Town services, logistics parks and campuses want paths, plazas and yards swept at quiet hours, when drivers are hard to find. They need an autonomous street sweeper robot that runs a taught route alone. It must take up dust, leaves and drink cans, work along kerbs and keep its dust down. An attendant steers it by hand to teach the route, and one person empties it.

It works outdoors, in rain and among pedestrians. A stop button must be in reach at the front and the rear, and no single electrical fault may disable it. The depots' chargers are 48 V.

About 150 machines a year are expected. This is a middle-priced professional machine: cost matters, but so does time out of service. Processes and suppliers are open.

| Need | Target or limit |
|---|---|
| Swept width | at least 1.1 m |
| Length, width, height | at most 2.5, 1.4, 1.35 m |
| Empty mass | at most 320 kg |
| Speed | at least 5 km/h |
| Litter carried | 30 kg and at least 50 litres |
| One lift when emptying | at most 25 kg |
| Largest item | 0.5 litre can, 66 x 168 mm |
| Slope, in every working state | 10 % |
| Paving lip while sweeping | 20 mm |
| Ground clearance between jobs | at least 70 mm |
| Supply, mean power | 48 V, 1,500 W |
| Run on one charge and one filling of water | 3 h |
| Electrical cases | IP44 |

---

I start with the load. At the mass limit, with litter and water, the robot weighs about 370 kg. A 10 % slope then asks for 363 N, and rolling at 2 % for another 73 N: 436 N at the tyres. The can is the other hard requirement, because it sets every passage from road to hopper.

**Getting a can off the road**

A roller could throw litter into a hopper, but the hopper's mouth would have to lie near the road, where I want the battery, and the dust would still need a fan and a filter. I choose suction, which lets the hopper sit high, and accept a 1.2 kW fan.

The hose has a 100 mm bore and a bend of 186 mm centre radius. In it, the can's outer corners reach √((136 + 66)² + 84²) = 219 mm from the bend's centre, and the outer wall is at 236. With an 80 mm bore they would reach 228 against 226, and the can would jam.

The nozzle's channel is 78 mm high and rises at 45° to 122 mm at the neck, where the can turns upward. A slit rubber curtain closes most of the front. A small actuator swings it up for a can and shuts it behind. I expect 0.24 m³/s, which is 31 m/s in the hose; this is still to be measured. The fan sits behind the filter, so its welded aluminium impeller meets only cleaned air.

The nozzle trails on parallel links and rides on a wear-steel skid with a 26° ramp. A lip must raise 45 N of weight and 20 N of suction. At a friction of 0.4, with links that fall 21° to the rear, that costs about 50 N of drag. A slot at the lifting pin gives 45 mm of float, 30 up and 15 down.

**Brushes that follow the road**

Two 430 mm disc brushes with centres 818 mm apart sweep 1.25 m. The 388 mm gap between them is covered by the nozzle, 487 mm wide. Fixed to the frame, the brushes would stand 1,642 mm ahead of the rear axle on a wheelbase of 915 mm: a 15 mm bump under the front wheel would lift them 27 mm. So they hang on a separate head with its own castor wheel, led by an upper arch and a lower link that keep it within about 4° of upright while it sweeps. Fully raised, it tips nose-up by about 15°. The lift actuator's pin floats in slots while sweeping.

Each brush bears with about 75 N. At a friction of 0.6 and a radius of 0.2 m it needs 9 N m, and the gearmotor gives 13. Raising it takes 75 N x 314 mm / 81 mm = 290 N from a 750 N actuator. The head, estimated at 40 kg with its brushes, needs 392 N x 340 / 85 = 1.6 kN from a 4 kN one. Rubber torsion units let the arms swing 15° inward from a kerb and 30° back from a post.

**Three wheels under the body**

Four fixed wheels would need springs to stay on uneven paving. Three always stand, so I drive two at the rear and steer one in front. The rear gearmotors give 47 N m each on 350 mm tyres: 2 x 47 / 0.175 = 537 N against 436. That leaves about 100 N for brush and nozzle drag, and the 110 N m peak covers short bursts. Spring-applied brakes must hold the robot when power fails: on the slope, 363 x 0.175 / 2 = 32 N m per wheel, for which they have yet to be rated.

With the head raised, some 60 % of the laden weight can stand on the steered wheel. Turning it on the spot then takes about 0.8 x 2.2 kN x 21 mm = 37 N m; the drive gives 40. That is too close on a guessed friction, so it needs a higher reduction or a measured proof. A step that puts 4.6 kN on its axle bends the 35 mm stem with a lever of 154 mm: 168 MPa, in S355. The lower 6207 bearing sees 4.6 x 252 / 90 = 12.9 kN against a static rating of 15.3.

**Thirty kilograms out of the back**

One bin with 30 kg of litter breaks the lifting limit before I count the bin. Two aluminium bins hold 28 litres and 15 kg each and weigh about 19 kg full. They slide out rearward on acetal runners. The inlet spout aims at the wall between them, and a curved baffle turns the stream down into both.

The battery, 48 V and 100 Ah, weighs 45 kg. It lies low, over the driven axle, as a drawer: four bolts out, and it slides onto a lift table while a blind-mate plug parts. Lifting it out from above would mean removing the hopper first.

**Making 150 a year**

The frame is S235: sawn square tubes and laser-cut plates, welded and powder coated. Neither needs tooling. Hopper, bins and fan scroll are folded aluminium; the nozzle's shell, always wet, is stainless. The large covers are 3 mm ASA, vacuum formed over one-sided tools, so their walls lean and their corners are round. Side panels and skirts hang on one datum screw each and slide under the others as they warm.

Brush pods and fender have bosses and ledges that a formed sheet can't give; they, the head housing and the brush collars are injection moulded. That makes seven moulds for a small volume. Odd shapes such as the hose hanger and the exhaust louvre are printed in nylon. Motors, actuators, bearings, tyres, brushes, filter, hose and all electronics but one control board are bought.

**Leads, assembly and service**

Supply leads run along the left side, most signal leads from the rear over the hopper. Brush leads and the left brush's water line leave through the front skirt, the right brush's water line past the guard rail; all loop with slack past the pivots. Every controller needs its own fuse; the model has only the main one.

The frame is welded first. Then come drives and steering, electronics, front skirt and nose, tank, hopper, hose and nozzle, the sweeping head, the remaining covers, and the battery last. A side door opens to the electronics, a side hatch to the power units, and a roof hatch to the filler.

**What holds and what doesn't**

Swept width is met at 1.25 m against 1.1. Size is met within 2.5, 1.4 and 1.35 m: 2.19 m long, 1.25 m wide (1.35 m with both arms swung back) and 1.18 m high over the handlebar's display. Mass is estimated at 280 kg with all leads and must be weighed. Speed is met: 91 rpm on a 350 mm tyre is 6 km/h against 5. Litter is met with 30 kg and 56 litres against 50, and the lift with 19 kg if the bins fill alike. Over 21 kg in one breaks the 25 kg limit, so the baffle's split has to be tested. The can fits every passage by geometry once it lies across the nozzle; whether it turns that way and the air carries it is to be tested. Kerbs are in reach: the brushes stand 0.29 m outside the wheel guards. Dust, noise and taught driving are unproved until trials, and the buyer must name a noise limit.

With the head down, brush and nozzle drag may reach 0.6 x 150 + 0.4 x 65 = 116 N against the 101 left, so the slope isn't shown: the drag has to be measured, and stronger drives fitted if it is too high. With the head raised, for a kerb or between jobs, the weight hangs far forward and the computer holds the robot to 8 % and turns to 0.1 g, so that state misses the target. A counterweight low at the tail must make 10 % safe there too; its mass, out of the 40 kg still free under the limit, has to be worked out from the weighed wheel loads. The 20 mm lip is within the nozzle's float and the skid's ramp. But with half the laden weight on the 240 mm steered wheel, climbing it from standstill takes 1.8 kN x 0.66 = 1.2 kN, just under the drives' peak of 2 x 110 / 0.175 = 1.26 kN, and a grip of 0.66 that wet rear tyres may not have. So a larger steered wheel has to be worked out before the lip is tested. Clearance is met only with nozzle and head both up, at 80 mm under the nozzle. With the head down it is missed: the lifted brushes tilt, and their inner edges stand only about 40 mm above the road. So the computer keeps nozzle and head up between jobs.

The supply is 48 V, as asked. At 1,500 W the battery lasts 4.8 / 1.5 = 3.2 h, if new and run flat. Its charge when aged and cold has to be worked out, and a larger one found if that is under 4.5 kWh. But the fan at its rating (1.2 kW) and both brushes at worst friction (0.28 kW) use nearly all of that at their shafts, so the computer slows the fan to 80 % of its speed on clean stretches, where it takes 0.6 kW. Mean power and run time are to be tested. Water is barely enough on paper: of about 21.2 litres nearly 2 lie below the outlet, and at 0.1 l/min the other 19.3 last 3.2 h. A tank 20 mm lower would hold 1.8 litres less and last only 2.9 h; this one still clears the roof and its bracket by over 20 mm. The hand wand may take 1.3 litres before the run falls short of 3 h, and the jets' flow has to be measured, and throttled if above 0.107 l/min.

IP44 is to be tested on the individual cases; the body sheds rain but is open underneath. The rear stop button is in reach at the tail. The front one stands 0.8 m behind the brushes' leading edge, so it is in reach from beside the robot but hardly from straight ahead, and the need is missed there. Both feed a two-channel safety relay that drops two contactors in series and applies the brakes, which meets the single-fault demand on paper; each channel still has to be proved. A third button, wired the same way, must stand on a post at the head's front; its height, a place where the lidar sees past it and its lead over the head's pivots have to be worked out. There is no bumper, so avoiding people rests on lidar, camera and sonars, and the raised head shades the lidar. So work among pedestrians is still missed. A safety-rated laser scanner that looks down over raised head and third button must stop the robot through a relay of its own, which resets once the way is clear, or every passer-by would strand it. Contact edges at sides and tail must trip the stop relay; the scanner's view and the stopping distance have to be measured, and all this adds cost. Cost is not costed, and the moulds are my main worry there; quotes must settle it before release.

I still have to work six changes into the model that follows. Counterweight, larger steered wheel, third button, scanner, contact edges and controller fuses all hold up its release.

design.py (build123d, millimetres) builds the pieces and their assembly, and ends with product, the parts list, where each made piece names the folder of its shop programs. Part 1 of 6:

FILE: design.py
"""Autonomous street sweeper robot. x: to its left, y: rearward from the rear axle, z: up."""
import math
from functools import cache

from build123d import *


X, Y, Z = Vector(1, 0, 0), Vector(0, 1, 0), Vector(0, 0, 1)
CUT, KEEP = Mode.SUBTRACT, Mode.INTERSECT
CLEAR = {3: 3.4, 4: 4.5, 5: 5.5, 6: 6.6, 8: 9, 10: 11}  # ISO 273 clearance holes
NUT_HOLE, NUT_LENGTH, NUT_THREAD = {4: 6, 5: 7, 6: 9}, {4: 8.5, 5: 9.5, 6: 11.5}, {4: 5, 5: 6, 6: 7.5}  # rivet nuts as set

# ---- Covers. An outline is a list of corners (u, v) or (u, v, radius), anticlockwise.
WALL = 3  # of the formed covers
DRAFT, TAPER, EDGE_DRAFT = 3, 1.5, 1
CORNER_R = WALL / 2  # where the walls of pods and head housing meet
EDGE_R = CORNER_R + WALL
SEAM = 1
# Side panels and skirts hang on the shoulder screw in their datum hole, and slide under the others as they warm and cool; a slot that points at the datum keeps a panel from turning.
# 30 K move a panel's edge 1 mm at door and hatch, where the gap is 3
COVER_HOLE, COVER_SHOULDER, COVER_HEAD, DATUM_HOLE, PANEL_SLOT, DOOR_GAP = 10, 6, 13, 6.2, (10.4, 6.4), 3
SIDE_X, SKIRT_X, FRAME_X = 292, 298, 280  # faces of side panel, skirt and side frame
SEAM_Y, WAIST_Z = -957, 320  # where nose, side and skirt meet
WAIST = [(-540, WAIST_Z, 140), (-385, 410, 110), (226, 417)]
EAVE_Z = 788
EAVE = [(SEAM_Y, EAVE_Z), (-930, 836), (-646, 950), (-432, 950)]  # the roof's lower edge
DOOR_REAR, DOOR_TOP = -596, 577
DOOR = [(SEAM_Y, WAIST_Z), (DOOR_REAR, WAIST_Z), (DOOR_REAR, DOOR_TOP, 20), (SEAM_Y, DOOR_TOP)]
FLAP_Z = 460
FLAP = [(-232, FLAP_Z, 20), (170, FLAP_Z, 20), (157, 691, 20), (-151, 691, 20), (-232, 641, 20)]  # the rear side hatch
DOOR_HINGES, FLAP_HINGES, HINGE_LENGTH = (372, 528), (-148, 100), 46
GROOVE = ([(-990, 610, 10), (-605, 610, 110), (-240, 815, 10), (-300, 865, 10), (-625, 680, 90), (-990, 680, 10)],
          [(-980, 628, 3), (-611, 628, 100), (-256, 827, 3), (-263, 835, 3), (-614, 638, 90), (-980, 638, 3)], 7)  # mouth, floor, depth
DISH = ([(-910, 724, 35), (-635, 724, 80), (-405, 868, 30), (-472, 914, 25), (-645, 908, 60), (-910, 805, 25)],
        [(-893, 759, 10), (-648, 759, 60), (-452, 884, 8), (-472, 896, 8), (-635, 872, 60), (-893, 782, 8)], 8)
PANEL_DATUM, PANEL_GUIDE, SKIRT_DATUM = (-255, 706), (-934, 775), (-581, 289)
PANEL_SCREWS = [PANEL_GUIDE, PANEL_DATUM, (-603, 930), (-445, 930), (-934, 591), (146, 708), (183, 440), (-553, 347)]
SKIRT_SCREWS = [SKIRT_DATUM, (-935, 278), (-195, 370), (181, 384), (-935, 153)]
SKIRT_LOW, SKIRT_HIGH = 112, 150
SKIRT_SCOOP = ([(-800, 60, 10), (-150, 60, 10), (-150, 335, 10), (-290, 335, 80), (-800, 118, 10)],
               [(-760, 70, 5), (-160, 70, 5), (-160, 290, 5), (-285, 290, 60), (-760, 88, 5)], 8)
SIDE_SONAR, HIND_SONAR, HIND_LEAD = (-869, 270), (210, 358), (165, 345)
SKIRT_RIVETS = [(SIDE_SONAR[0] + y, SIDE_SONAR[1]) for y in (-28, 28)]
GUARD_R, GUARD_X, ARCH_R = 232, 336, 199
WING_X = 312
WING = [(-474, 1002, 30), (-303, 806, 60), (-170, 734, 40), (165, 734, 36), (338, 905, 45), (210, 1019, 70)]
WING_GROOVES = [((75, 968), (160, 850)), ((113, 975), (187, 872)), ((149, 980), (207, 897))]
WING_BOSSES = [(-290, 930), (-110, 790), (130, 790)]
NOSE_Y, CHIN_Y, RECESS_Y = -1114, -1123, -1078  # upper face, lower band, band behind the rail
NOTCH_Y = -1032  # back of the notch that takes the hose
NOSE_ROWS = [(280, CHIN_Y, -143, 0, 92), (424, CHIN_Y, -143, 0, 92), (434, NOSE_Y, -138, 0, 92), (710, NOSE_Y, -126, 0, 92),
             (736, RECESS_Y, -126, 22, 40), (830, RECESS_Y, -126, 22, 40)]  # z, face, edge of the notch, set-in of the corner, its radius
BAND_RISE = 20  # the lower band's shoulder sweeps up round the corner
LIDAR_Z, LIDAR_D, LIDAR_BOSS_R, LIDAR_Y = 530, 100, 80, -1136  # the lidar looks over the arch, which is 494 high
# The lidar stands on two pins and four screws on a bracket of the frame, free of the nose; a sponge ring shuts the gap
LIDAR_SEAT_Y, LIDAR_PINS, LIDAR_SCREWS, LIDAR_RING = -1075, [(0, -22), (0, 22)], [(x, z) for x in (-33, 33) for z in (-12, 12)], (116, 6, 4.3)  # the ring: diameter, thickness free and fitted
NOSE_SCREWS = [(100, 635), (192, 635)]
NOSE_SONARS = [(-58, 683, NOSE_Y), (58, 683, NOSE_Y), (-116, 368, CHIN_Y), (116, 368, CHIN_Y)]
SONAR_D, SONAR_BEZEL = 22, (15, 2)  # radius and height of the boss round each sonar of the nose
NOSE_RIVETS, RIVET_D, CHIN_NOTCH = [(-112, 468), (-112, 587)], 3, [(-95, 305, 6), (95, 305, 6), (62, 328, 8), (-62, 328, 8)]
LAMP_WINDOW, CAMERA_WINDOW, LENS_D = (0, 372, 166, 74), (166, 488, 64, 66), 33  # x, z, width, height
INDICATOR, INDICATOR_LEAD = (-987, 520), (-987, 500)  # strip on the nose's side: y, top
ROOF_Z, ROOF_KINK, ROOF_SLOPE, ROOF_FRONT, ROOF_REAR, SHOULDER_R = 1000, -655, 22, -1110, -438, 28
SLOPE = Location((0, ROOF_KINK, ROOF_Z), (ROOF_SLOPE, 0, 0))  # z: out of the roof's slope, y: up it
ROOF_SCREWS, ROOF_DIMPLE = [(-150, -530), (150, -530)], 17
HATCH_W, HATCH_L, HATCH_H, HATCH_AT = 150, 300, 16, -192
HATCH_SCREWS = [(-40, -315), (40, -315)]
FILLER_Y = -810
STOP_AT = -420  # stop button, down the slope
DECK = Location((0, ROOF_REAR + 2, 1002), (1.5, 0, 0))  # z: out of the rear deck
DECK_PROFILE = [(-40, -150), (805, -150), (640, 0, 60), (-30, 0)]
DECK_LOW, TAIL_SLOPE = -112, math.degrees(math.atan2(150, 165))
HUMP, HUMP_H = [(-180, 90, 100), (180, 90, 100), (180, 590, 100), (-180, 590, 100)], 50
STEM_AT, BEACON_AT = 286, (222, 78)
# The rear stop button and the reset button are clamped through the deck to a steel channel, which is screwed between the side frames
BUTTON_HOLE, RESET_X, STOP_BRIDGE, BRIDGE_SCREWS = 22.5, 80, (72, 28, 3), [(-18, -28), (18, -28)]
DECK_SCREWS = [(x, y) for x in (-235, 235) for y in (STEM_AT - 80, STEM_AT + 80)]
TAIL_Y, TAIL_LOW, TAIL_TOP, TAIL_HALF = 195, 420, 900, 275
TAIL_FLOOR_Y, TAIL_RECESS = 155, (-262, 262, 565, 745, 60)
TAIL_SCREWS = [(x, z) for x in (-125, 125) for z in (605, 705)]
AXLE_Z = 175
HOSE_X, HOSE_D, HOSE_BORE = -208, 106, 100

# ---- Frame
TUBE, BAR = (40, 3), (25, 3)  # square tubes: side, wall
FRAME_T = 3
INSIDE_X = FRAME_X - FRAME_T
RAIL_X, RAIL_Z, RAIL_Y = 200, 255, (-1020, 190)
RAIL_LOW, RAIL_TOP = RAIL_Z - TUBE[0] / 2, RAIL_Z + TUBE[0] / 2
CROSS_Z, CROSS_TOP, CROSS_Y = RAIL_Z + TUBE[0], RAIL_TOP + TUBE[0], (-1000, -830, -458)
REAR_MEMBER = (RAIL_Y[1] + TUBE[0] / 2, RAIL_Z)  # shuts the rails' ends, under the battery's way out
LEDGE_SCREWS = (140, 250)
NOSE_BAR, TANK_BARS, TANK_Z, TANK_SCREWS = (-972, 712), (-972, -700), 600, (-250, 250)
HOPPER_BARS, HOPPER_SCREWS, HOPPER_TABS = (-330, 121), (-215, 165), (-150, 100)  # screwed to the rear bar and the rear deck bar, the hopper braces the side frames
NOSE_SIDE_SCREW, SKIRT_LUG = (-972, 347), (-1012, 154)
SIDE_FRAME = [(RAIL_Y[0], 200, 10), (-1030, 185, 4), (-1030, 137, 4), (-912, 137, 10), (-895, 238, 15), (-845, 238, 15), (-810, 268, 15),
              (150, 268), (150, 229), (236, 229, 6), (236, 281, 8), (208, 300, 8), (208, 420, 30), (185, 745, 30), (232, 878, 20),
              (298, 922, 10), (198, 1009, 20), (-430, 993, 10), (-450, 982, 10), (-640, 982, 20), (-986, 832, 15), (-986, 700, 8), (-1004, 690, 8), (-1004, CROSS_TOP), (RAIL_Y[0], CROSS_TOP)]
FRAME_WINDOWS = [[(-925, 345, 20), (-625, 345, 20), (-625, 560, 20), (-925, 560, 20)],
                 [(-212, 485, 20), (145, 485, 20), (140, 674, 20), (-150, 674, 20), (-212, 632, 20)],
                 [(-910, 620, 20), (-625, 620, 20), (-625, 925, 20), (-910, 805, 20)],
                 [(-525, 345, 20), (-365, 345, 20), (-365, 495, 20), (-285, 495, 20), (-285, 820, 20), (-420, 900, 20), (-580, 900, 20), (-580, 600, 20), (-525, 570, 20)],
                 [(-240, 740, 20), (-150, 740, 20), (-150, 825, 20), (170, 825, 20), (195, 900, 20), (160, 965, 20), (-240, 960, 20)]]
REAR_Y, REAR_T, REAR_SONAR, MOTOR_LEAD_X, JIG_HOLE = 198, 3, (258, 315), 45, 19

# ---- Rear drive
TYRE_D, TYRE_X, RIM_R = 350, (250, 334), 100
DRIVE_X, DRIVE_PLATE_T, DRIVE_BOLTS, DRIVE_SPIGOT = RAIL_X + TUBE[0] / 2, 8, 42, 60
HUB_X, HUB_D, HUB_FLANGE, HUB_BOLTS, SHAFT_D, HUB_KEY = (240, 306), 50, (266, 278, 124), 50, 25, (8, 15.8)  # four M10 on a 100 mm circle; key 8 x 7 to DIN 6885

# ---- Small wheels and steering
WHEEL_R, WHEEL_W, WHEEL_RIM_R, WHEEL_HUB = 120, 64, 70, 22
FORK_IN, FORK_T = 39, 6
FORK_OUT = FORK_IN + FORK_T
STEER_Y, LEAD_Y, PEG_LENGTH = -915, -1610, 70
CROWN_Z, CROWN_T, HEAD_PLATE_T, STEER_BOLTS, STEER_D = 258, 12, 8, 56, 94
STEER_BEARINGS, STEER_TOP, STEER_SCREWS = (274, 364), 434, 42  # 4.6 kN at the axle from a step: 170 MPa in the stem, 12.9 kN on the lower 6207 (C0 15.3)
STEER_SHAFT, STEER_KEY, STEER_KEY_W, STEER_KEY_FLOOR = 25, (399, 431), 8, 8.5  # key 8 x 7 x 32 to DIN 6885: 78 MPa at 70 N m
TRAIL, CASTOR_T, SWIVEL_D, SWIVEL_BOLTS = 40, 8, 72, 29  # the leading wheel is a castor, which turns all round with both brush arms on their inward stops
CASTOR_Y = LEAD_Y - TRAIL

# ---- Arch, lower link and head: pins as (y, z)
ARCH_PIN, HEAD_PIN = (-1335, 288), (-1675, 382)
LINK_PINS = (-1215, 160), (-1458, 155)
LEVER_PIN, LIFT_PIN, LIFT_STROKE, DROP, FLOAT = (-1315, 205), (-1085, 238), 42, 8, 22  # strokes up and down; the slot that lets the head ride on its wheel
FLOAT_BLOCK = (36, 18)
HORN_JIG = [(-1160, 275), (-1060, 275)]  # hold the horn plate while its edges are broken
PIN_D, BUSH_D, BUSH_FLANGE, EYE_D, END_PLAY = 16, 18, 1, 10, 1.2
LINK_HALF = FORK_IN - BUSH_FLANGE - END_PLAY / 2
ARCH_HALF, CHEEK_X = 10, (20, 46)
ARCH = [(-1720, 388, 26), (-1727, 320, 14), (-1660, 367, 20), (-1436, 455, 30), (-1362, 285, 40), (-1328, 185, 15), (-1294, 195, 15), (-1314, 305, 60), (-1402, 501, 60)]
CHEEK = [(-1701, 394, 19), (-1686, 357, 19), (-1428, 461, 24), (-1362, 316, 8), (-1308, 327, 8), (-1392, 514, 72)]
CHEEK_SCREWS = [(-1600, 412), (-1425, 477), (-1350, 352)]
CHEEK_SEAT = Location((0, *HEAD_PIN), (21, 0, 0))  # y: along the arch's long leg
ARCH_SOCKETS = [(-1436, 455), (-1362, 285)], (44, 62, 80, 98, 116), 8, 6  # the row of holes inside the arch's rear leg: its edge, places along it, diameter, depth
HEAD_TOP, HEAD_TIE, HEAD_Y = 285, 181, (-1700, -1484, -1430)
HOUSING_SCREWS, HOUSING_TOP = [(x, y) for x in (22, -22) for y in (-1560, -1525)], 340
FENDER_TOP, FENDER_GAP, FENDER_BEVEL, FENDER_GROOVES = 264, 3, (6, 3, 22), (203, 234)
FENDER = [(-1752, 109), (-1587, 84, 26), (-1524, FENDER_TOP, 30), (-1752, FENDER_TOP)]
FENDER_SCREWS = [(x, y) for x in (41, -41) for y in (-1700, -1672)]
COWLING = [(-1752, 242, 8), (-1509, 242, 8), (-1490, HOUSING_TOP, 8), (-1580, HOUSING_TOP, 30), (-1618, 358, 20), (-1650, 358, 20), (-1690, 330, 20), (-1752, 307, 8)]
HORN = [(-1735, 296, 8), (-1610, 296, 8), (-1676, 403), (-1722, 403, 10)]
SHOULDER = [(-1513, 260, 16), (-1436, 260, 16), (-1436, 339, 16), (-1513, 339, 16)]
FENDER_X, COWLING_X, HORN_X, SHOULDER_X = 55, 50, 37, 108
FENDER_PLAN = [(FENDER_X, -1400), (FENDER_X, -1740, 32), (0, -1743)]  # left halves
COWLING_PLAN, COWLING_BAND = [(51, -1400), (51, -1670, 150), (42, -1737.5, 14), (0, -1740)], (273, 303, 16)  # the band's shoulder: foot, top, set-in
ARCH_SLOT, ARCH_SLOT_X = [(-1750, 316), (-1700, 316), (-1700, 300), (-1612, 300), (-1612, 420), (-1750, 420)], 17

# ---- Brush arms: x along the arm from its swing pin
SWING_AT, ARM_ANGLE, ARM, SWING = (85, -1455), 30, 374, (-15, 30)  # inward from a kerb, backward from a post
TORSION_Z, TORSION_SIDE, TORSION_FOOT, TORSION_HOLES = (175, 280), 45, (30.5, 38), 14  # rubber torsion unit: 27 N m at 10 degrees, 67 at 20, 142 at 30
KNUCKLE_Z, KNUCKLE_T, KNUCKLE_HALF, KNUCKLE_BOLTS = (152, 286), 8, 16, [(y, z) for y in (-30, 30) for z in (197, 258)]
ARM_PIN, ARM_BASE, ARM_ROD, ARM_STROKE, ARM_FLOAT = (60, 172), (60, 256), (268, 202), 27, 16  # the slot lets the brush ride 30 mm up and down
ARM_FLOOR, ARM_HALF, MOTOR_BOLTS, POD_SCREWS = (146, 150), 22, 35, 100
POD_R, POD_Z, POD_TOP_R, POD_TAIL, JET_Z = 118, (141, 196, 262, 315), 68, 200, 168
POD_SLOTS, POD_NOTCH = [(250, -178, -62), (186, -188, -108)], (224, 250)  # height, inner and outer end; the notch under the upper slot
BRUSH_R, COLLAR_R, COLLAR_Z = 215, 114, (103, 140)
BRUSH_FLANGE, BRUSH_BOLTS, BRUSH_PIN_Z, CROSS_PIN = (130, 138), 35, 120, 5  # the brush's bore keeps the pin in

# ---- Front skirt, nozzle and hose
BOW = [(SKIRT_X, SEAM_Y - SEAM), (SKIRT_X, -1040, 60), (262, -1180, 30)]  # the front skirt's left half, in plan
BOW_LOW, BOW_T = 105, 3
BOW_POST = (-990, 200)  # the skirt is screwed to the front member by its ledges, to both tow bars, and by these posts to the side frames
HEAD_LEADS = [(70, 262), (-126, 262)]  # where the leads to the brushes leave the skirt
HOSE_Y, HOSE_KNEE, HOSE_TOP, HOSE_BEND, HOSE_LEAN, HOSE_END = -1108, 510, 900, 186, 2.5, -790
SOCKET_TOP, SOCKET_SCREWS, HOLDER_AT, HOLDER_D, SPIGOT = 440, 63, (-244, -1171), 35, 40
# The channel under the hood is 74 to 108 deep and 78 high, and 122 high at the neck, where a can or cup of up to 66 x 175 turns up into the hose. A rubber flap shuts it to the road
# behind and at both ends. Air enters under the curtain, half of it at the left brush's windrow: 0.24 m3/s through 0.010 m2 is 24 m/s. For a can the curtain swings up by itself,
# 74 clear of the road, and shuts behind it, so that the whole stream takes it along. It opens only while the nozzle is down
NOZZLE = [(230, -1146), (150, -1076, 20), (-257, -1039, 6), (-257, -1149)]
NOZZLE_Y, NOZZLE_STEEL, NOZZLE_TOP, HOOD_T, FLAP_T, CURTAIN_T, SKID_T = NOZZLE[3][1], 52, 78, 3, 5, 5, 5
HOOD_RAMP, NECK_AT, NECK_LENGTH, CUFF = (-96, 44), (-203, -1095), 24, 22  # the ramp's foot and its rise, at 45 degrees
HOOD_TOP, NECK_Z = NOZZLE_TOP + HOOD_T, NOZZLE_TOP + HOOD_RAMP[1] + HOOD_T
NOZZLE_STROKE, NOZZLE_DROP, NOZZLE_FLOAT = 80, 15, 45  # strokes up and down; the slot that lets it ride on its skid
NOZZLE_LIFT, NOZZLE_EYES = (100, -1080), (145, 485)
NOZZLE_LUG_GAP, NOZZLE_LUG_T = 22, 3  # the two lugs stand 2 narrower than their pin's shoulder, so that it slides in their slots with its nut tight
# The nozzle trails on two pairs of parallel links, and a bar ties the lower ones. They fall 21 degrees to the rear, so that drag helps to lift it:
# on the skid's 26 degree ramp, at a friction of 0.4, a paving lip raises it against 45 N of weight and 20 N of suction with 50 N of drag
TOW_X, TOW_AT, TOW_BAR, TOW_SPREAD, TOW_REACH = (138, -81), (-1162, 225), (30, 3), 74, (116, -44)
TOW_LENGTH, TOW_T, TOW_GAP, TOW_CHEEK, TOW_BUSH, TIE_AT, TIE_D = 105, 8, 10, 3, 12, (36, -12), 16
TOW_FRONT = [(TOW_AT[0], TOW_AT[1] + s * TOW_SPREAD / 2) for s in (-1, 1)]
TOW_REAR = [(y + TOW_REACH[0], z + TOW_REACH[1]) for y, z in TOW_FRONT]
SKID, SKID_SCREWS = [(-1144, NOZZLE_TOP, 3), (-1144, 50, 10), (-1040, 0, 40), (-1018, 0, 10), (-1010, 14, 6), (-1039, NOZZLE_TOP, 3)], (-1118, -1062)
SEAL_Z, CURTAIN_X, CURTAIN_GAPS, WINDROW_X = NOZZLE_STEEL + 11, (-260, 236), (12, NOZZLE_STEEL), 134
CURTAIN_SCREWS = [(x, SEAL_Z) for x in range(-234, 190, 84)]
PIANO_X, PIANO_LEAF, PIANO_T, PIANO_D = (-252, 198), 25, 1.5, 6  # the curtain's hinge
PIANO_AT = (NOZZLE_Y - PIANO_D / 2 - 0.5, NOZZLE_TOP - PIANO_T / 2)
CURTAIN_Y = PIANO_AT[0] - PIANO_T / 2
LEVER_X, LEVER_T, LEVER, CURTAIN_REACH, CURTAIN_STROKE, SMALL_EYE = 168, 4, (23, 118), 130, 30, (6, 20)  # the lever's radius and angle; its stroke turns the curtain 86 degrees
RAIL_D, GUARD_Z, GUARD_BEND = 32, 752, 64
GUARD_RAIL = [(228, -1100), (-108, -1100), (-310, -1302), (-310, -959)]
GUARD_SCREWS, GUARD_FOOT, RAIL_POST, COVER_SCREW = (-66, 198), -972, (16, 26), (215, 774)
WAND_AT, WAND_D, WAND_Z, WAND_LEAN = (-244, -1172.4), 28, (322.3, 880), 1.5
WAND_LEAD, WAND_INLET = (-254, 768), 800  # where the wand's water line leaves the nose, and its height on the wand, above the clip
COWL_Y, COWL_TOP, HANGER_TOP = (-860, -722), 984, 1016

# ---- Hopper, fan and tank
HOPPER_X, HOPPER_Y, HOPPER_Z, HOPPER_T = (-265, 215), (-380, 141), (470, 958), 2
HOPPER_CENTRE, MOUTH = sum(HOPPER_X) // 2, (-253, 203, 472, 870)  # the opening for the bins
BIN_W, BIN_Y, BIN_Z, RUNNER_T = 223, (-250, 132), (477, 826), 5  # two bins of 28 l: 19 kg each with their rated load
BIN_TRAY, BIN_GRIPS, BIN_GRIP_D = (-352, 555), [(-170, 800), (70, 800)], 20  # the tray at each bin's front lies under the filter and takes its dust
RUNNERS, RUNNER_W, RUNNER_SCREWS = (-80, 80), 24, (-300, -100, 100)
BIN_GUIDE, GUIDE_PLAY = (-340, 136, 12, 4), 0.4  # ends, width and thickness of the strips that lead the runners
BIN_DOOR_Y, BIN_DOOR_PINS, LATCHES_AT = 149, (-150, 100), [(-222, 660), (172, 660)]
FILTER_Y, FILTER, SCREEN_T = (-352, -272), (HOPPER_CENTRE, 705, 440, 280), 3
FILTER_SCREWS, CLINCH_HOLE = 12, 8.75
SHAKER_AT, LEVEL_SONARS = (70, 880), [(HOPPER_CENTRE + x, -10) for x in (165, -165)]  # a sonar looks into each bin
# The spout aims the jet at the wall between the bins, and the baffle turns it straight down, half into each. The air leaves through the slots of the bins' fronts
# and of the litter wall over them, 0.047 m2 at 5 m/s: what the suction holds there falls into the bins when the fan stops
SPOUT_Y, SPOUT_TURN, SPOUT_LENGTH, BAFFLE, RIDGE = -225, 40, 90, (170, 110, 3), (12, 12)  # the baffle's width, radius and thickness
SHED_Y = (BIN_Y[0] + 2, 135)
FAN_AT, FAN_D, FAN_EYE, SCROLL_Y = (-20, 705), 250, 130, (-452, -382)
IMPELLER_HUB, BLADE_H, BLADES, FAN_KEY = (12, 17, 42), 53, 9, (6, 12.3)  # key 6 x 6 to DIN 6885
SCROLL, OUTLET_TOP = [(-215, -233), (200, -233, 205), (200, 170, 180), (-146, 170, 155), (-146, -66, 135), (-78, -112)], -80
SCROLL_POSTS, FAN_BOLTS = [(180, -212), (148, 150), (-122, 146), (-165, -72)], 50
LOUVRE = (-488, -385, 460, 650)  # in the right side panel: the air leaves at 17 m/s
TANK_X, TANK_Y, TANK_H, TANK_WALL, FILLER_X, STRAP_Y = (-125, 240), (-940, -680), 245, 4, -15, -735
TANK_TOP, TRAY_HALF, TRAY_Y, PUMP_LEADS = 893, 268, (-984, -492), (-205, -920)
TRAY_UNITS = {"Water pump": ((70, 120, 60), [(-205, -800)]), "Valve block": ((70, 46, 50), [(-205, -675)]), "Hose reel": ((136, 136, 56), [(-180, -568)])}

# ---- Battery and electrics
# The battery is a drawer over the driven axle. With the isolator off and its four bolts out, it slides rearward onto a lift table, and leaves its touch-proof socket as it goes
BATTERY, BATTERY_EARS, PAN_T, STOP_T = (442, 420, 132.5), 482.6, 2, 4  # 19-inch case of three units, IEC 60297
BATTERY_Y, BATTERY_Z = REAR_Y - BATTERY[1], RAIL_TOP + PAN_T
PAN_Y = BATTERY_Y - 2
BATTERY_MID = BATTERY_Z + BATTERY[2] / 2
BATTERY_BOLTS = [(s * 465 / 2, BATTERY_MID + k * 57.15 / 2) for s in (1, -1) for k in (-1, 1)]
BATTERY_PINS, BATTERY_PLUG, BATTERY_SOCKET = [(x, BATTERY_Z + 30) for x in (-195, 195)], (110, BATTERY_MID, 70, 30), (90, 44, 40)
SHELF_Y, SHELF_Z, SHELF_SCREWS = (-810, -480), 402, (-770, -510)
BOARD, BOARD_AT, BOARD_Z = (150, 80), (95, -748), 408
BOARD_HOLES = [(i * (BOARD[0] / 2 - 5), j * (BOARD[1] / 2 - 5)) for i in (-1, 1) for j in (-1, 1)]
PORT_ROWS = {31: ("supply", "safety", "pump", "shaker", "left valve", "right valve", "lamp", "beacon"),
             -31: ("CAN", "front sonars", "rear sonars", "throttle", "angle", "level", "left indicator", "right indicator")}
BOARD_PORTS = {name: (17 * (k - 3.5), y) for y, names in PORT_ROWS.items() for k, name in enumerate(names)}
# The board's cover stands on its four feet and squeezes a sponge gasket from 3 to 2. The plugs pass its two slots, which slit rubber strips then shut round the leads: IP54
BOX, BOX_WALL, BOX_RIM, BOX_FOOT, GASKET, ENTRY = (160, 90, 46), 2.5, 3, 5, (3, 2), (134, 16)
BOX_SCREWS = [(x, s * (BOX[1] / 2 + BOX_RIM + 5.5)) for x in (-50, 50) for s in (-1, 1)]
SHELF_UNITS = {"Computer": ((150, 100, 45), [(-85, -740)]), "Wheel controller": ((140, 100, 40), [(-85, -625)]), "Actuator controller": ((100, 55, 35), [(105, -660)]),
               "Converter": ((100, 50, 35), [(105, -595)]), "Motor controller": ((58, 66, 45), [(x, -520) for x in (-132, -44, 132)]), "Safety relay": ((58, 66, 45), [(44, -520)])}
POWER_X, POWER_T = 223, 4
POWER_UNITS = {"Main fuse": ((60, 32, 36), [(-160, 628)]), "Isolator": ((56, 56, 48), [(-75, 628)]), "Precharge unit": ((50, 40, 36), [(5, 628)]), "Charge socket": ((56, 40, 44), [(85, 628)]),
               "Contactor": ((64, 60, 50), [(-68, 530), (-160, 530)]), "Bus bar": ((130, 36, 44), [(55, 528)])}
SHAKER, FAN_CONTROLLER, FAN_CONTROLLER_AT = (70, 56, 52), (100, 70, 40), (115, -160)

# ---- Doors, hatch and handlebar
DOOR_T, HINGE_X, DOOR_SWING = 2, SIDE_X + 2, 100
DOOR_PLATE, FLAP_PLATE = (-745, 447, 228, 128), (-24, 561, 302, 130)
DOOR_LOCK, FLAP_LOCK = (-907, 472), (-37, 657)
BARREL_D, BARREL_FLATS, BARREL_PLAY = 19, 16, 0.3  # cam locks and latches: M19 x 1 with two flats, in the usual double-D cut-out
BUFFERS = [(-941, 400), (60, 684)]
HATCH_AXIS, HATCH_HINGES = (67, 8.5), (-272, -130)
HANDLE_HALF, HANDLE_Z, HANDLE_D = 60, 660, 10
COLUMN_TOP, COLUMN_SCREWS, COLUMN_STOP, STEM_D, STEM_TOP, BAR_TURN = 62, 32, 28, 25, 165, 45
BAR_D, BAR_AHEAD, BAR_Z, BAR_HALF, GRIP = 22.2, 28, 150, 174, (31, 100)
MAGNET = (8, 3)  # magnetised across, 1.5 above the angle sensor
ANTENNA_AT, BAR_LEAD_AT = (0, STEM_AT - 38), (24, STEM_AT - 44)


# ---------------------------------------------------------------- sketches and features
def side(x):
    """A sketch plane for (y, z), facing left."""
    return Plane.YZ.offset(x)


def front(y):
    """A sketch plane for (x, z), facing forward."""
    return Plane.XZ.offset(-y)


def level(z):
    return Plane.XY.offset(z)


def polar(r, angle, centre=(0, 0)):
    return centre[0] + r * math.cos(math.radians(angle)), centre[1] + r * math.sin(math.radians(angle))


def ring_of(r, count, first=0):
    return [polar(r, first + 360 * k / count) for k in range(count)]


def rect(u0, u1, v0, v1, r=0):
    return [(u0, v0, r), (u1, v0, r), (u1, v1, r), (u0, v1, r)]


def shifted(corners, inset, closed=True):
    """The corners moved to the left of their run by inset (or one for each side), with their radii changed to suit."""
    out, spots = [], [Vector(*c[:2]) for c in corners]
    for k, (c, p) in enumerate(zip(corners, spots)):
        a, b = (p - spots[k - 1]).normalized(), (spots[(k + 1) % len(spots)] - p).normalized()
        if not closed:
            a, b = (b if k == 0 else a), (a if k == len(spots) - 1 else b)
        before, after = (inset[k - 1], inset[k]) if isinstance(inset, list) else (inset, inset)
        q = p + ((b * before - a * after) / a.cross(b).Z if before != after else Z.cross(a + b) * (after / (1 + a.dot(b))))
        r = c[2] if len(c) > 2 else 0
        out.append((q.X, q.Y, r and max(r - math.copysign(1, a.cross(b).Z) * (before + after) / 2, 0.2)))
    return out


def run_of(corners, closed=True):
    """Lines and tangent arcs through the corners."""
    spots, ends, edges = [Vector(*c[:2]) for c in corners], [], []
    for k, (c, p) in enumerate(zip(corners, spots)):
        r = c[2] if len(c) > 2 and (closed or 0 < k < len(spots) - 1) else 0
        a, b = (spots[k - 1] - p).normalized(), (spots[(k + 1) % len(spots)] - p).normalized()
        half = math.radians(a.get_angle(b)) / 2
        ends.append((p + a * (r / math.tan(half)), p + (a + b).normalized() * (r / math.sin(half) - r), p + b * (r / math.tan(half))) if r else (p, None, p))
    for k, (start, middle, end) in enumerate(ends):
        if middle is not None:
            edges.append(Edge.make_three_point_arc(start, middle, end))
        following = ends[(k + 1) % len(ends)][0]
        if (closed or k < len(ends) - 1) and (following - end).length > 1e-6:
            edges.append(Edge.make_line(end, following))
    return Wire(edges)


def outline(corners, inset=0):
    """A face from its corners."""
    turn = sum(a[0] * b[1] - a[1] * b[0] for a, b in zip(corners, [*corners[1:], corners[0]]))
    return Face(run_of(shifted(corners if turn > 0 else corners[::-1], inset)))


def disc(d, at=(0, 0)):
    return Face(Wire.make_circle(d / 2, Plane((*at, 0))))


def strip(corners, t):
    """The section of bent sheet: the corners are its right-hand face, and t lies to their left."""
    return [*corners, *shifted(corners, t, closed=False)[::-1]]


def prism(face, plane, depth, mode=Mode.ADD):
    """Extrudes an outline from a plane."""
    extrude(plane * (outline(face) if isinstance(face, list) else face), amount=abs(depth), dir=plane.z_dir * math.copysign(1, depth), mode=mode)


def block(x0, x1, y0, y1, z0, z1, r=0, mode=Mode.ADD):
    prism(rect(x0, x1, y0, y1, r), level(z0), z1 - z0, mode)


def boss(at, along, d, length, mode=Mode.ADD):
    add(Solid.make_cylinder(d / 2, length, Plane(at, z_dir=along)), mode=mode)


def cone(at, along, d, end, length, mode=Mode.ADD):
    add(Solid.make_cone(d / 2, end / 2, length, Plane(at, z_dir=along)), mode=mode)


def bore(at, along, d, depth):
    boss(at, along, d, depth, CUT)


def holes(plane, spots, d, depth):
    """A pattern of holes from a plane, along its normal or, with a negative depth, against it."""
    add([Solid.make_cylinder(d / 2, abs(depth), Plane(plane.from_local_coords((u, v, min(depth, 0))), z_dir=plane.z_dir)) for u, v in spots], mode=CUT)


def spin(corners, plane=Plane.XY, mode=Mode.ADD):
    """Revolves a half section (r, z) about the plane's normal."""
    revolve(plane.location * (Plane.XZ * outline(corners)), Axis(plane.origin, plane.z_dir), mode=mode)


def seat(at, facing, x_dir=None):
    """The place of a part whose z axis points along facing."""
    return Plane(at, x_dir=x_dir, z_dir=facing).location


def spot(place, x=0, y=0, z=0):
    return (place * Pos(x, y, z)).position


def way(place, direction=Z):
    return spot(place, *direction) - place.position


def lofted(rows, edge=0):
    """A ruled solid through rows (plane, face); edge rounds the rim of the last."""
    solid = Solid.make_loft([(plane * face).outer_wire() for plane, face in rows], ruled=True)
    last = rows[-1][0]
    return solid.fillet(edge, [e for e in solid.edges() if all(abs(last.to_local_coords(e @ k).Z) < 1e-4 for k in (0, 0.5, 1))]) if edge else solid


def pad(corners, plane, back, height, draft, edge, t):
    """A drafted pad with its outline on the plane, from back behind it to height above it, less a skin t."""
    lean = math.radians(draft)
    return lofted([(plane.offset(z), outline(corners, z * math.tan(lean) + t / math.cos(lean))) for z in (-back, height - t)], edge and edge - t)


def dish(shape, plane, t):
    """Sinks a dish from its mouth to its floor, in the skin or t under it."""
    mouth, floor, depth = shape
    sides = lambda corners: [(Vector(*a[:2]), Vector(*b[:2])) for a, b in zip(corners, [*corners[1:], corners[0]])]
    runs = [(b - a).normalized().cross((c + d) / 2 - a).Z for (a, b), (c, d) in zip(sides(mouth), sides(floor))]
    grown = [-t * math.tan(math.atan2(depth, run) / 2) for run in runs]
    add(lofted([(plane.offset(-t), outline(mouth, grown)), (plane.offset(-depth - t), outline(floor, grown))]), mode=CUT)


def dimple(plane, at, depth, t, r=6.5):
    """Sinks a screw's seat into a formed skin."""
    rim = r + 1.5 + depth * 0.3
    section = shifted([(0, -depth), (r + 1.5, -depth, 2), (rim, -0.5, 6), (rim + 9, 0.5)], -t, closed=False)
    spin([*section, (section[-1][0], 2), (0, 2)], Plane(plane.from_local_coords(at), z_dir=plane.z_dir), CUT)


def skin(form, trim, plane, depth):
    """A formed cover: its outer shape less its inner one, trimmed to an outline."""
    add(form(0))
    prism(trim, plane, depth, KEEP)
    add(form(WALL), mode=CUT)


def corner_holes(window, inset=8):
    u, v, w, h = window
    return [(u + i * (w / 2 - inset), v + j * (h / 2 - inset)) for i in (-1, 1) for j in (-1, 1)]


def pane(window, inset=0, r=8):
    u, v, w, h = window
    return rect(u - w / 2 + inset, u + w / 2 - inset, v - h / 2 + inset, v + h / 2 - inset, r)


def mirrored(part, about=Plane.YZ):
    with BuildPart() as p:
        add(mirror(part, about, mode=Mode.PRIVATE))
    return p.part


# ---------------------------------------------------------------- formed covers
@cache
def side_form(t):
    face = side(SIDE_X)
    with BuildPart() as p:
        add(pad([(-1040, 270, 40), (230, 270, 40), (196, 738, 40), (-160, 738, 40), (-160, 1010, 40), (-1040, 1010, 40)], side(SIDE_X - 9), 22 + t, 9, 25, 12, t))
        dish(GROOVE, face, t)
        dish(DISH, face, t)
        for at in PANEL_SCREWS:
            dimple(face, at, SIDE_X - FRAME_X - WALL, t, 7)
    return p.part


@cache
def side_trim(doors):
    edge = [*WAIST[:2], (213, WAIST[2][1]), (190, 732, 40), *shifted(WING, -1.5)[2:0:-1], *EAVE[::-1]]
    with BuildSketch() as s:
        add(outline([(SEAM_Y, WAIST_Z), *edge], SEAM))
        with Locations(PANEL_GUIDE):
            SlotOverall(*PANEL_SLOT, rotation=span(PANEL_GUIDE, PANEL_DATUM)[1], mode=CUT)
        if doors:
            add(outline(rect(SEAM_Y - 30, DOOR_REAR, WAIST_Z - 30, DOOR_TOP, 20), SEAM - DOOR_GAP), mode=CUT)
            add(outline(FLAP, SEAM - DOOR_GAP), mode=CUT)
            add([outline(rect(DOOR_REAR - 9, DOOR_REAR + 7, z - HINGE_LENGTH / 2 - 4, z + HINGE_LENGTH / 2 + 4, 3.5)) for z in DOOR_HINGES], mode=CUT)
            add([outline(rect(y - HINGE_LENGTH / 2 - 4, y + HINGE_LENGTH / 2 + 4, FLAP_Z - 7, FLAP_Z + 9, 3.5)) for y in FLAP_HINGES], mode=CUT)
        else:
            add(outline(rect(*LOUVRE, 8), -0.5), mode=CUT)
    return s.sketch.face()


def side_panel(doors):
    with BuildPart() as p:
        skin(side_form, side_trim(doors), side(FRAME_X - 5), 40)
        holes(side(FRAME_X - 1), [PANEL_DATUM], DATUM_HOLE, 6)
        holes(side(FRAME_X - 1), PANEL_SCREWS[2:], COVER_HOLE, 6)
    return p.part


def make_left_side_panel():
    return side_panel(True)


def make_right_side_panel():
    return mirrored(side_panel(False))


@cache
def skirt_form(t):
    face = side(SKIRT_X)
    with BuildPart() as p:
        add(pad([(-1030, 20, 40), (275, 20, 40), (262, 300, 200), (*WAIST[2], 30), *WAIST[1::-1], (-1030, WAIST_Z, 40)], side(SKIRT_X - 8), 25 + t, 8, 40, 8, t))
        dish(SKIRT_SCOOP, face, t)
        guard = shifted([(0, GUARD_X), (GUARD_R - 5, GUARD_X, 10), (GUARD_R + 2, FRAME_X - 2)], -t, closed=False)
        spin([*guard, (0, guard[-1][1])], Plane((0, 0, AXLE_Z), x_dir=-Z, z_dir=X))
        add(Solid.make_cone(40 + t, 150 + t, GUARD_X - FRAME_X + 10, Plane((FRAME_X + WALL - t, 0, AXLE_Z + 10), z_dir=X)), mode=CUT)  # rest for trimming, in the scrap
        for at in SKIRT_SCREWS:
            dimple(face, at, SKIRT_X - FRAME_X - WALL, t, 7)
    return p.part


@cache
def skirt_trim():
    with BuildSketch() as s:
        add(outline([(SEAM_Y, SKIRT_LOW), (-790, SKIRT_LOW, 60), (-660, SKIRT_HIGH, 60), (250, SKIRT_HIGH), (256, 300, 200), (*WAIST[2], 30), *WAIST[1::-1], (SEAM_Y, WAIST_Z)], SEAM))
        add(disc(2 * ARCH_R, (0, AXLE_Z)), mode=CUT)
    return s.sketch.face()


@cache
def make_left_skirt():
    with BuildPart() as p:
        skin(skirt_form, skirt_trim(), side(FRAME_X - 5), 70)
        holes(side(FRAME_X - 1), [SKIRT_DATUM], DATUM_HOLE, 6)
        holes(side(FRAME_X - 1), SKIRT_SCREWS[1:], COVER_HOLE, 6)
        holes(side(SKIRT_X - 5), [SIDE_SONAR, HIND_SONAR], SONAR_D, 8)
        holes(side(SKIRT_X - 5), SKIRT_RIVETS, RIVET_D, 8)
    return p.part


def make_right_skirt():
    return mirrored(make_left_skirt())


@cache
def wing_form(t):
    with BuildPart() as p:
        add(pad(WING, side(SIDE_X - 6), 25 + t, WING_X - SIDE_X + 6, 22, 16, t))
        for a, b in WING_GROOVES:
            middle, along = (Vector(*a) + Vector(*b)) / 2, Vector(*b) - Vector(*a)
            half, plane = along.length / 2, Plane((WING_X, middle.X, middle.Y), x_dir=(0, along.X, along.Y), z_dir=X)
            dish((rect(-half - 7, half + 7, -10, 10, 9), rect(-half, half, -3, 3, 2), 4), plane, t)
    return p.part


@cache
def make_left_wing():
    with BuildPart() as p:
        skin(wing_form, rect(-600, 500, 600, 1100), side(FRAME_X + SEAM), 60)
    return p.part


def make_right_wing():
    return mirrored(make_left_wing())


def flank(y):
    return SIDE_X - (SEAM_Y - y) * math.tan(math.radians(DRAFT))


def nose_plan(face, notch, set_in, r):
    """Right side, the notch for the hose, face, corner, left side."""
    return [(flank(-920), -920), (-flank(-920), -920), (-flank(NOTCH_Y), NOTCH_Y, 25), (notch - 8, NOTCH_Y, 10), (notch, face, 12),
            (flank(face) - set_in - 1, face, r), (flank(-1010) - set_in - 0.5, -1010, 8), (flank(-985), -985, 8)]


def nose_sonars():
    """Their places on the bosses, facing out; the last is on the lower band's left corner."""
    r = NOSE_ROWS[0][4]
    arc = next(e for e in run_of(nose_plan(*NOSE_ROWS[0][1:])).edges().filter_by(GeomType.CIRCLE) if abs(e.radius - r) < 0.01)
    corner = seat((*polar(r, -48, (arc.arc_center.X, arc.arc_center.Y)), NOSE_SONARS[2][1]), (*polar(1, -48), 0))
    return [at * Pos(0, 0, SONAR_BEZEL[1]) for at in (*(seat((x, y, z), -Y) for x, z, y in NOSE_SONARS), corner)]


@cache
def nose_form(t):
    steps = [0, *(math.atan2(b[1] - a[1], b[0] - a[0]) for a, b in zip(NOSE_ROWS, NOSE_ROWS[1:])), 0]
    with BuildPart() as p:
        rows = []
        for k, (z, *plan) in enumerate(NOSE_ROWS):
            corners = shifted(nose_plan(*plan), t)
            corners[:2] = [(c[0] + math.copysign(2 * t * math.tan(math.radians(DRAFT)), c[0]), c[1] + 2 * t) for c in corners[:2]]
            rows.append((level(z - t * math.tan(max(steps[k:k + 2]) / 2)), outline(corners)))
        slopes = [Plane((0, y + 0.75 * t, plane.origin.Z), x_dir=X, z_dir=(0, *polar(1, 90 + BAND_RISE))) for (plane, _), (_, y, *_) in zip(rows[1:3], NOSE_ROWS[1:3])]
        band = lofted([rows[0], (rows[3][0], rows[1][1])]).split(slopes[0], Keep.BOTTOM)
        brow = lofted([(rows[1][0], rows[2][1]), *rows[3:]]).split(slopes[1], Keep.TOP)
        add([band, brow, Solid.make_loft([part.faces().filter_by(slope)[0].outer_wire() for part, slope in zip((band, brow), slopes)], ruled=True)])
        mound = shifted([(0, NOSE_Y - LIDAR_Y), (LIDAR_BOSS_R - 15, NOSE_Y - LIDAR_Y, 12), (LIDAR_BOSS_R + 5, -8)], -t, closed=False)
        spin([*mound, (0, mound[-1][1])], Plane((0, NOSE_Y, LIDAR_Z), z_dir=-Y))
        for at in NOSE_SCREWS:
            dimple(front(NOSE_Y), at, 10, t, 9)
        bezel = shifted([(0, 0), (SONAR_BEZEL[0] + 1, 0, 4), (SONAR_BEZEL[0] + 8, -8)], -t, closed=False)
        for at in nose_sonars():
            spin([*bezel, (0, bezel[-1][1])], Plane(at))
    return p.part


def nose_windows():
    return [outline(pane(LAMP_WINDOW, 14, 6)), outline(pane(CAMERA_WINDOW, 14, 6)), disc(LIDAR_D, (0, LIDAR_Z)), outline(CHIN_NOTCH)]


def make_nose():
    with BuildPart() as p:
        skin(nose_form, rect(-310, 310, WAIST_Z + SEAM, EAVE_Z - SEAM), front(SEAM_Y - SEAM), 220)
        for window in nose_windows():
            prism(window, front(-1090), 60, CUT)
        holes(front(-1090), NOSE_RIVETS, RIVET_D, 50)
        holes(front(-1090), NOSE_SCREWS, CLEAR[5], 50)
        holes(front(-1090), corner_holes(LAMP_WINDOW) + corner_holes(CAMERA_WINDOW), CLEAR[4], 50)
        for at in nose_sonars():
            bore(spot(at, z=1), -way(at), SONAR_D, 9)
        holes(front(RECESS_Y + 5), [(x, GUARD_Z) for x in GUARD_SCREWS], RAIL_POST[0] + 2, 8)
        holes(front(RECESS_Y + 5), [COVER_SCREW], CLEAR[5], 8)
        holes(side(-310), [NOSE_SIDE_SCREW], CLEAR[5], 620)
        holes(side(-310), [(GUARD_FOOT, GUARD_Z)], RAIL_POST[0] + 2, 30)
        holes(front(NOTCH_Y + 5), [WAND_LEAD], 12, 8)
        holes(side(-310), [INDICATOR_LEAD], 5, 620)
    return p.part


@cache
def roof_form(t):
    rise = (EAVE[2][1] - EAVE_Z) * math.tan(math.radians(DRAFT))
    half = SIDE_X + 1.5
    left = [(half, ROOF_FRONT - 1, 91), (half, SEAM_Y - 25, 2000), (half + rise, EAVE[2][0] - 20, 6000), (half + rise, -380)]
    plan = [*left, *[(-c[0], *c[1:]) for c in left[::-1]]]
    far = polar(520, 180 + ROOF_SLOPE, (ROOF_KINK, ROOF_Z))
    top = shifted([(-370, ROOF_Z), (ROOF_KINK, ROOF_Z, 150), far], t, closed=False)
    ledge = shifted([(-400, EAVE[3][1]), (*EAVE[2], 20), (*EAVE[1], 12), (*EAVE[0], 12), (-1150, EAVE_Z)], t - WALL - SEAM, closed=False)
    with BuildPart() as p:
        add(pad(plan, level(EAVE_Z), 50, 300, DRAFT, 0, t))
        prism([*top, (top[-1][0], 700), (top[0][0], 700)], side(-400), 800, KEEP)
        crown = p.faces().filter_by(lambda f: f.normal_at().Z > 0.5)
        rim = [e for f in crown for e in f.edges() if sum(e in g.edges() for g in crown) == 1 and e.center().Y < -400]
        fillet(rim, SHOULDER_R - t)
        prism([*ledge, (-1150, 735 - t), (-400, 735 - t)], side(-330), 660)
        for at in ROOF_SCREWS:
            dimple(level(ROOF_Z), at, ROOF_DIMPLE, t, 10)
    return p.part


@cache
def roof_trim():
    slot = HOSE_D / 2 + 6
    with BuildSketch() as s:
        add(outline([(SIDE_X, ROOF_REAR), (-SIDE_X, ROOF_REAR), (-SIDE_X, NOTCH_Y + 30, 8), (HOSE_X - slot, NOTCH_Y + 30, 8), (HOSE_X - slot, -745, 40), (HOSE_X + slot, -745, 40),
                     (HOSE_X + slot, -1045, 40), (-120, ROOF_FRONT, 20), (SIDE_X, ROOF_FRONT, 90)]))
        add(outline(rect(FILLER_X - 45, FILLER_X + 45, FILLER_Y - 65, FILLER_Y + 65, 25)), mode=CUT)
    return s.sketch.face()


def make_roof():
    with BuildPart() as p:
        skin(roof_form, roof_trim(), level(EAVE_Z - 5), 250)
        holes(level(ROOF_Z - 22), ROOF_SCREWS, CLEAR[5], 8)
        holes(Plane(SLOPE), HATCH_SCREWS, CLEAR[5], -6)
        holes(Plane(SLOPE), [(0, STOP_AT)], BUTTON_HOLE, -6)
        holes(Plane(SLOPE), HATCH_BLOCK_SCREWS, CLEAR[4], -6)
    return p.part


REAR_STOP = Location((0, DECK_PROFILE[2][0], 0), (-TAIL_SLOPE, 0, 0)) * Pos(0, 85, 0)


@cache
def deck_form(t):
    with BuildPart() as p:
        edge = shifted(DECK_PROFILE[1:], t, closed=False)
        prism([(DECK_PROFILE[0][0], edge[0][1]), *edge], side(-320), 640)
        add(pad(HUMP, Plane.XY, 4 + t, HUMP_H, 48, 30, t))
        fall = shifted([(700, 1), (330, HUMP_H + 1, 200), (0, HUMP_H + 1)], t, closed=False)
        prism([*fall, (0, 90), (700, 90)], side(-200), 400, CUT)
        with Locations((0, 118, HUMP_H + 38)):
            Sphere(62 + t, rotation=(0, 0, 90), mode=CUT)
    return p.part


def make_rear_deck():
    with BuildPart() as p:
        skin(deck_form, rect(-FRAME_X, FRAME_X, 0, 800), level(DECK_LOW), 200)
        holes(level(0), DECK_SCREWS, CLEAR[5], -6)
        holes(level(HUMP_H), [(0, STEM_AT)], 46, -6)
        holes(level(0), [BEACON_AT], BUTTON_HOLE, -6)
        holes(level(HUMP_H), [ANTENNA_AT], 8.5, -6)
        holes(level(HUMP_H), [BAR_LEAD_AT], 12, -6)
        holes(Plane(REAR_STOP), [(0, 0), (RESET_X, 0)], BUTTON_HOLE + 2, -6)
    return p.part

@cache
def tail_form(t):
    with BuildPart() as p:
        edge = shifted([(TAIL_Y, 380), (TAIL_Y, 775, 40), (305, 887, 15), (305, 925)], t, closed=False)
        prism([(130 - t, 380), *edge, (130 - t, edge[-1][1])], side(-310), 620)
        add(pad(rect(*TAIL_RECESS), front(TAIL_Y), 8, TAIL_Y - TAIL_FLOOR_Y, 25, 8, -t), mode=CUT)
        fillet(next(f for f in p.faces() if f.inner_wires()).inner_wires()[0].edges(), 8 - t)
    return p.part


def make_tail_cover():
    with BuildPart() as p:
        skin(tail_form, rect(-TAIL_HALF, TAIL_HALF, TAIL_LOW, TAIL_TOP), front(360), 215)
        holes(front(TAIL_FLOOR_Y + 1), TAIL_SCREWS, CLEAR[5], 6)
        holes(front(TAIL_FLOOR_Y + 1), HANDLE_FEET, CLEAR[5], 6)
        holes(front(TAIL_FLOOR_Y + 1), LATCHES_AT, 25, 6)
    return p.part


# ---------------------------------------------------------------- frame: one weldment; while it is welded, jig pins through the side frames centre the tubes
def square_tube(size, plane, length):
    width, wall = size
    with BuildSketch() as s:
        RectangleRounded(width, width, wall + 1)
        RectangleRounded(width - 2 * wall, width - 2 * wall, 1, mode=CUT)
    prism(s.sketch.face(), plane, length)


def cross_tube(size, nuts=(), d=5):
    """A tube from side frame to side frame, with holes for rivet nuts in its top."""
    with BuildPart() as p:
        square_tube(size, side(-INSIDE_X), 2 * INSIDE_X)
        if nuts:
            holes(level(size[0] / 2), [(x, 0) for x in nuts], NUT_HOLE[d], -size[1] - 1)
    return p.part


def plate(corners, plane, t, *patterns, windows=()):
    """A flat piece with patterns of holes (diameter, places)."""
    with BuildPart() as p:
        prism(corners, plane, t)
        for d, places in patterns:
            holes(plane, places, d, t)
        for window in windows:
            prism(window, plane, t, CUT)
    return p.part


def make_frame_rail():
    with BuildPart() as p:
        square_tube(TUBE, front(RAIL_Y[1]), RAIL_Y[1] - RAIL_Y[0])
        holes(level(TUBE[0] / 2), [(0, y) for y in SHELF_SCREWS], NUT_HOLE[6], -4)
    return p.part


def make_front_member():
    return cross_tube(TUBE, [s * x for s in (-1, 1) for x in LEDGE_SCREWS], 6)


def make_cross_member():
    return cross_tube(TUBE)


def make_cross_bar():
    return cross_tube(BAR)


def make_tank_bar():
    with BuildPart() as p:
        add(cross_tube(BAR))
        holes(level(BAR[0] / 2), [(x, 0) for x in TANK_SCREWS], CLEAR[5], -BAR[0])
    return p.part


def make_hopper_bar():
    return cross_tube(TUBE, HOPPER_SCREWS, 6)


def make_roof_bar():
    return cross_tube(BAR, [x for x, _ in ROOF_SCREWS])


def make_deck_bar():
    with BuildPart() as p:
        add(cross_tube(BAR, sorted({x for x, _ in DECK_SCREWS})))
        holes(front(BAR[0] / 2), [(x, 0) for x in HOPPER_TABS], NUT_HOLE[6], BAR[1] + 1)
    return p.part


CROSS_BARS = [NOSE_BAR, (HOPPER_BARS[0], HOPPER_Z[0] - BAR[0] / 2)]
TANK_BARS_AT = [(y, TANK_Z - BAR[0] / 2) for y in TANK_BARS]
ROOF_BAR, HOPPER_BAR_Z = (ROOF_SCREWS[0][1], ROOF_Z - ROOF_DIMPLE - WALL - BAR[0] / 2), HOPPER_Z[0] - TUBE[0] / 2


HINGE_SEATS = [*(seat((HINGE_X, DOOR_REAR + 1, z), Z, X) for z in DOOR_HINGES), *(seat((HINGE_X, y, FLAP_Z + 1), Y, X) for y in FLAP_HINGES)]
HINGE_HOLES = [(FRAME_X - HINGE_X + 2, 16, z) for z in (-13, 13)]


BRIDGE_SEATS = [DECK * REAR_STOP * seat((s * INSIDE_X, *at), -s * X) for s in (1, -1) for at in BRIDGE_SCREWS]


def make_side_frame():
    bridge_holes = [(at.position.Y, at.position.Z) for at in BRIDGE_SEATS[:2]]
    hinge_holes = [(q.Y, q.Z) for place in HINGE_SEATS for at in HINGE_HOLES for q in [spot(place, *at)]]
    return plate(SIDE_FRAME, side(0), FRAME_T, (NUT_HOLE[5], PANEL_SCREWS + SKIRT_SCREWS + bridge_holes), (NUT_HOLE[4], hinge_holes), (CLEAR[8], [(GUARD_FOOT, GUARD_Z)]), (CLEAR[6], [*WING_BOSSES, BOW_POST]), (CLEAR[5], [NOSE_SIDE_SCREW]),
                 (30, [SIDE_SONAR, HIND_LEAD]), (12, [INDICATOR_LEAD]), (8, [SKIRT_LUG]),
                 (TYRE_D + 22, [(0, AXLE_Z)]), (JIG_HOLE, [*((y, CROSS_Z) for y in CROSS_Y), REAR_MEMBER, *CROSS_BARS, *TANK_BARS_AT, ROOF_BAR]), windows=FRAME_WINDOWS)


def make_drive_plate():
    with BuildPart() as p:
        prism([(-50, 122, 12), (50, 122, 12), (85, RAIL_LOW, 12), (85, RAIL_TOP - 6, 4), (-85, RAIL_TOP - 6, 4), (-85, RAIL_LOW, 12)], side(0), DRIVE_PLATE_T)
        holes(side(0), [(0, AXLE_Z)], DRIVE_SPIGOT + 0.4, DRIVE_PLATE_T)
        prism(rect(-18.5, 18.5, 100, AXLE_Z), side(0), DRIVE_PLATE_T, CUT)
        holes(side(0), [(u, AXLE_Z + v) for u, v in ring_of(DRIVE_BOLTS, 4, 45)], CLEAR[8], DRIVE_PLATE_T)
    return p.part


def make_steering_plate():
    return plate(rect(-80, 80, -1100, CROSS_Y[1] + 10, 10), level(CROSS_TOP), HEAD_PLATE_T,
                 (STEER_D + 0.4, [(0, STEER_Y)]), (8, [(u, STEER_Y + v) for u, v in ring_of(STEER_BOLTS, 4, 45)]))


def make_horn_plate():
    corners = [(RAIL_Y[0], RAIL_TOP), (RAIL_Y[0], CROSS_TOP), (-1270, CROSS_TOP), (-1288, 308, 20), (-1357, 308, 20), (-1357, 262, 20), (-1245, 205, 30),
               (-1238, 139, 21), (-1193, 139, 21), (-1190, 192, 10), (-1060, 205, 20)]
    (y, z), (u, v) = LIFT_PIN, (size / 2 for size in FLOAT_BLOCK)
    return plate(corners, side(0), FORK_T, (PIN_D + 0.2, [ARCH_PIN, LINK_PINS[0]]), (CLEAR[6], HORN_JIG), windows=[rect(y - FLOAT - u, y + u, z - v - 0.2, z + v + 0.2, 1.5)])


def make_horn_cap():
    return plate(rect(-FORK_OUT, FORK_OUT, -1262, -1104, 3), level(CROSS_TOP), 3)


def make_nozzle_hanger():
    y, z = NOZZLE_LIFT[1], NOZZLE_EYES[1]
    return plate([(-1020, CROSS_TOP), (-982, CROSS_TOP), (-1030, z + 14, 14), (y - 14, z + 14, 13), (y - 14, z - 14, 13), (-1045, z - 22, 15)], side(0), 4, (EYE_D + 0.2, [(y, z)]))


def make_tow_bar():
    with BuildPart() as p:
        square_tube(TOW_BAR, side(-TOW_LENGTH / 2), TOW_LENGTH)
        holes(front(-TOW_BAR[0] / 2), [(0, 0)], NUT_HOLE[6], -TOW_BAR[1] - 1)
    return p.part


def make_tow_hanger():  # sits on the tow bar from behind
    half, end = TOW_BAR[0] / 2, TOW_SPREAD / 2 + 12
    corners = [(-12, -end, 11), (10, -end, 11), (29, -20, 10), (29, 20, 10), (10, end, 11), (-12, end, 11)]
    return plate(corners, side(-TOW_CHEEK / 2), TOW_CHEEK, (EYE_D + 0.2, [(0, s * TOW_SPREAD / 2) for s in (-1, 1)]), windows=[rect(-20, half, -half - 0.15, half + 0.15, 3)])
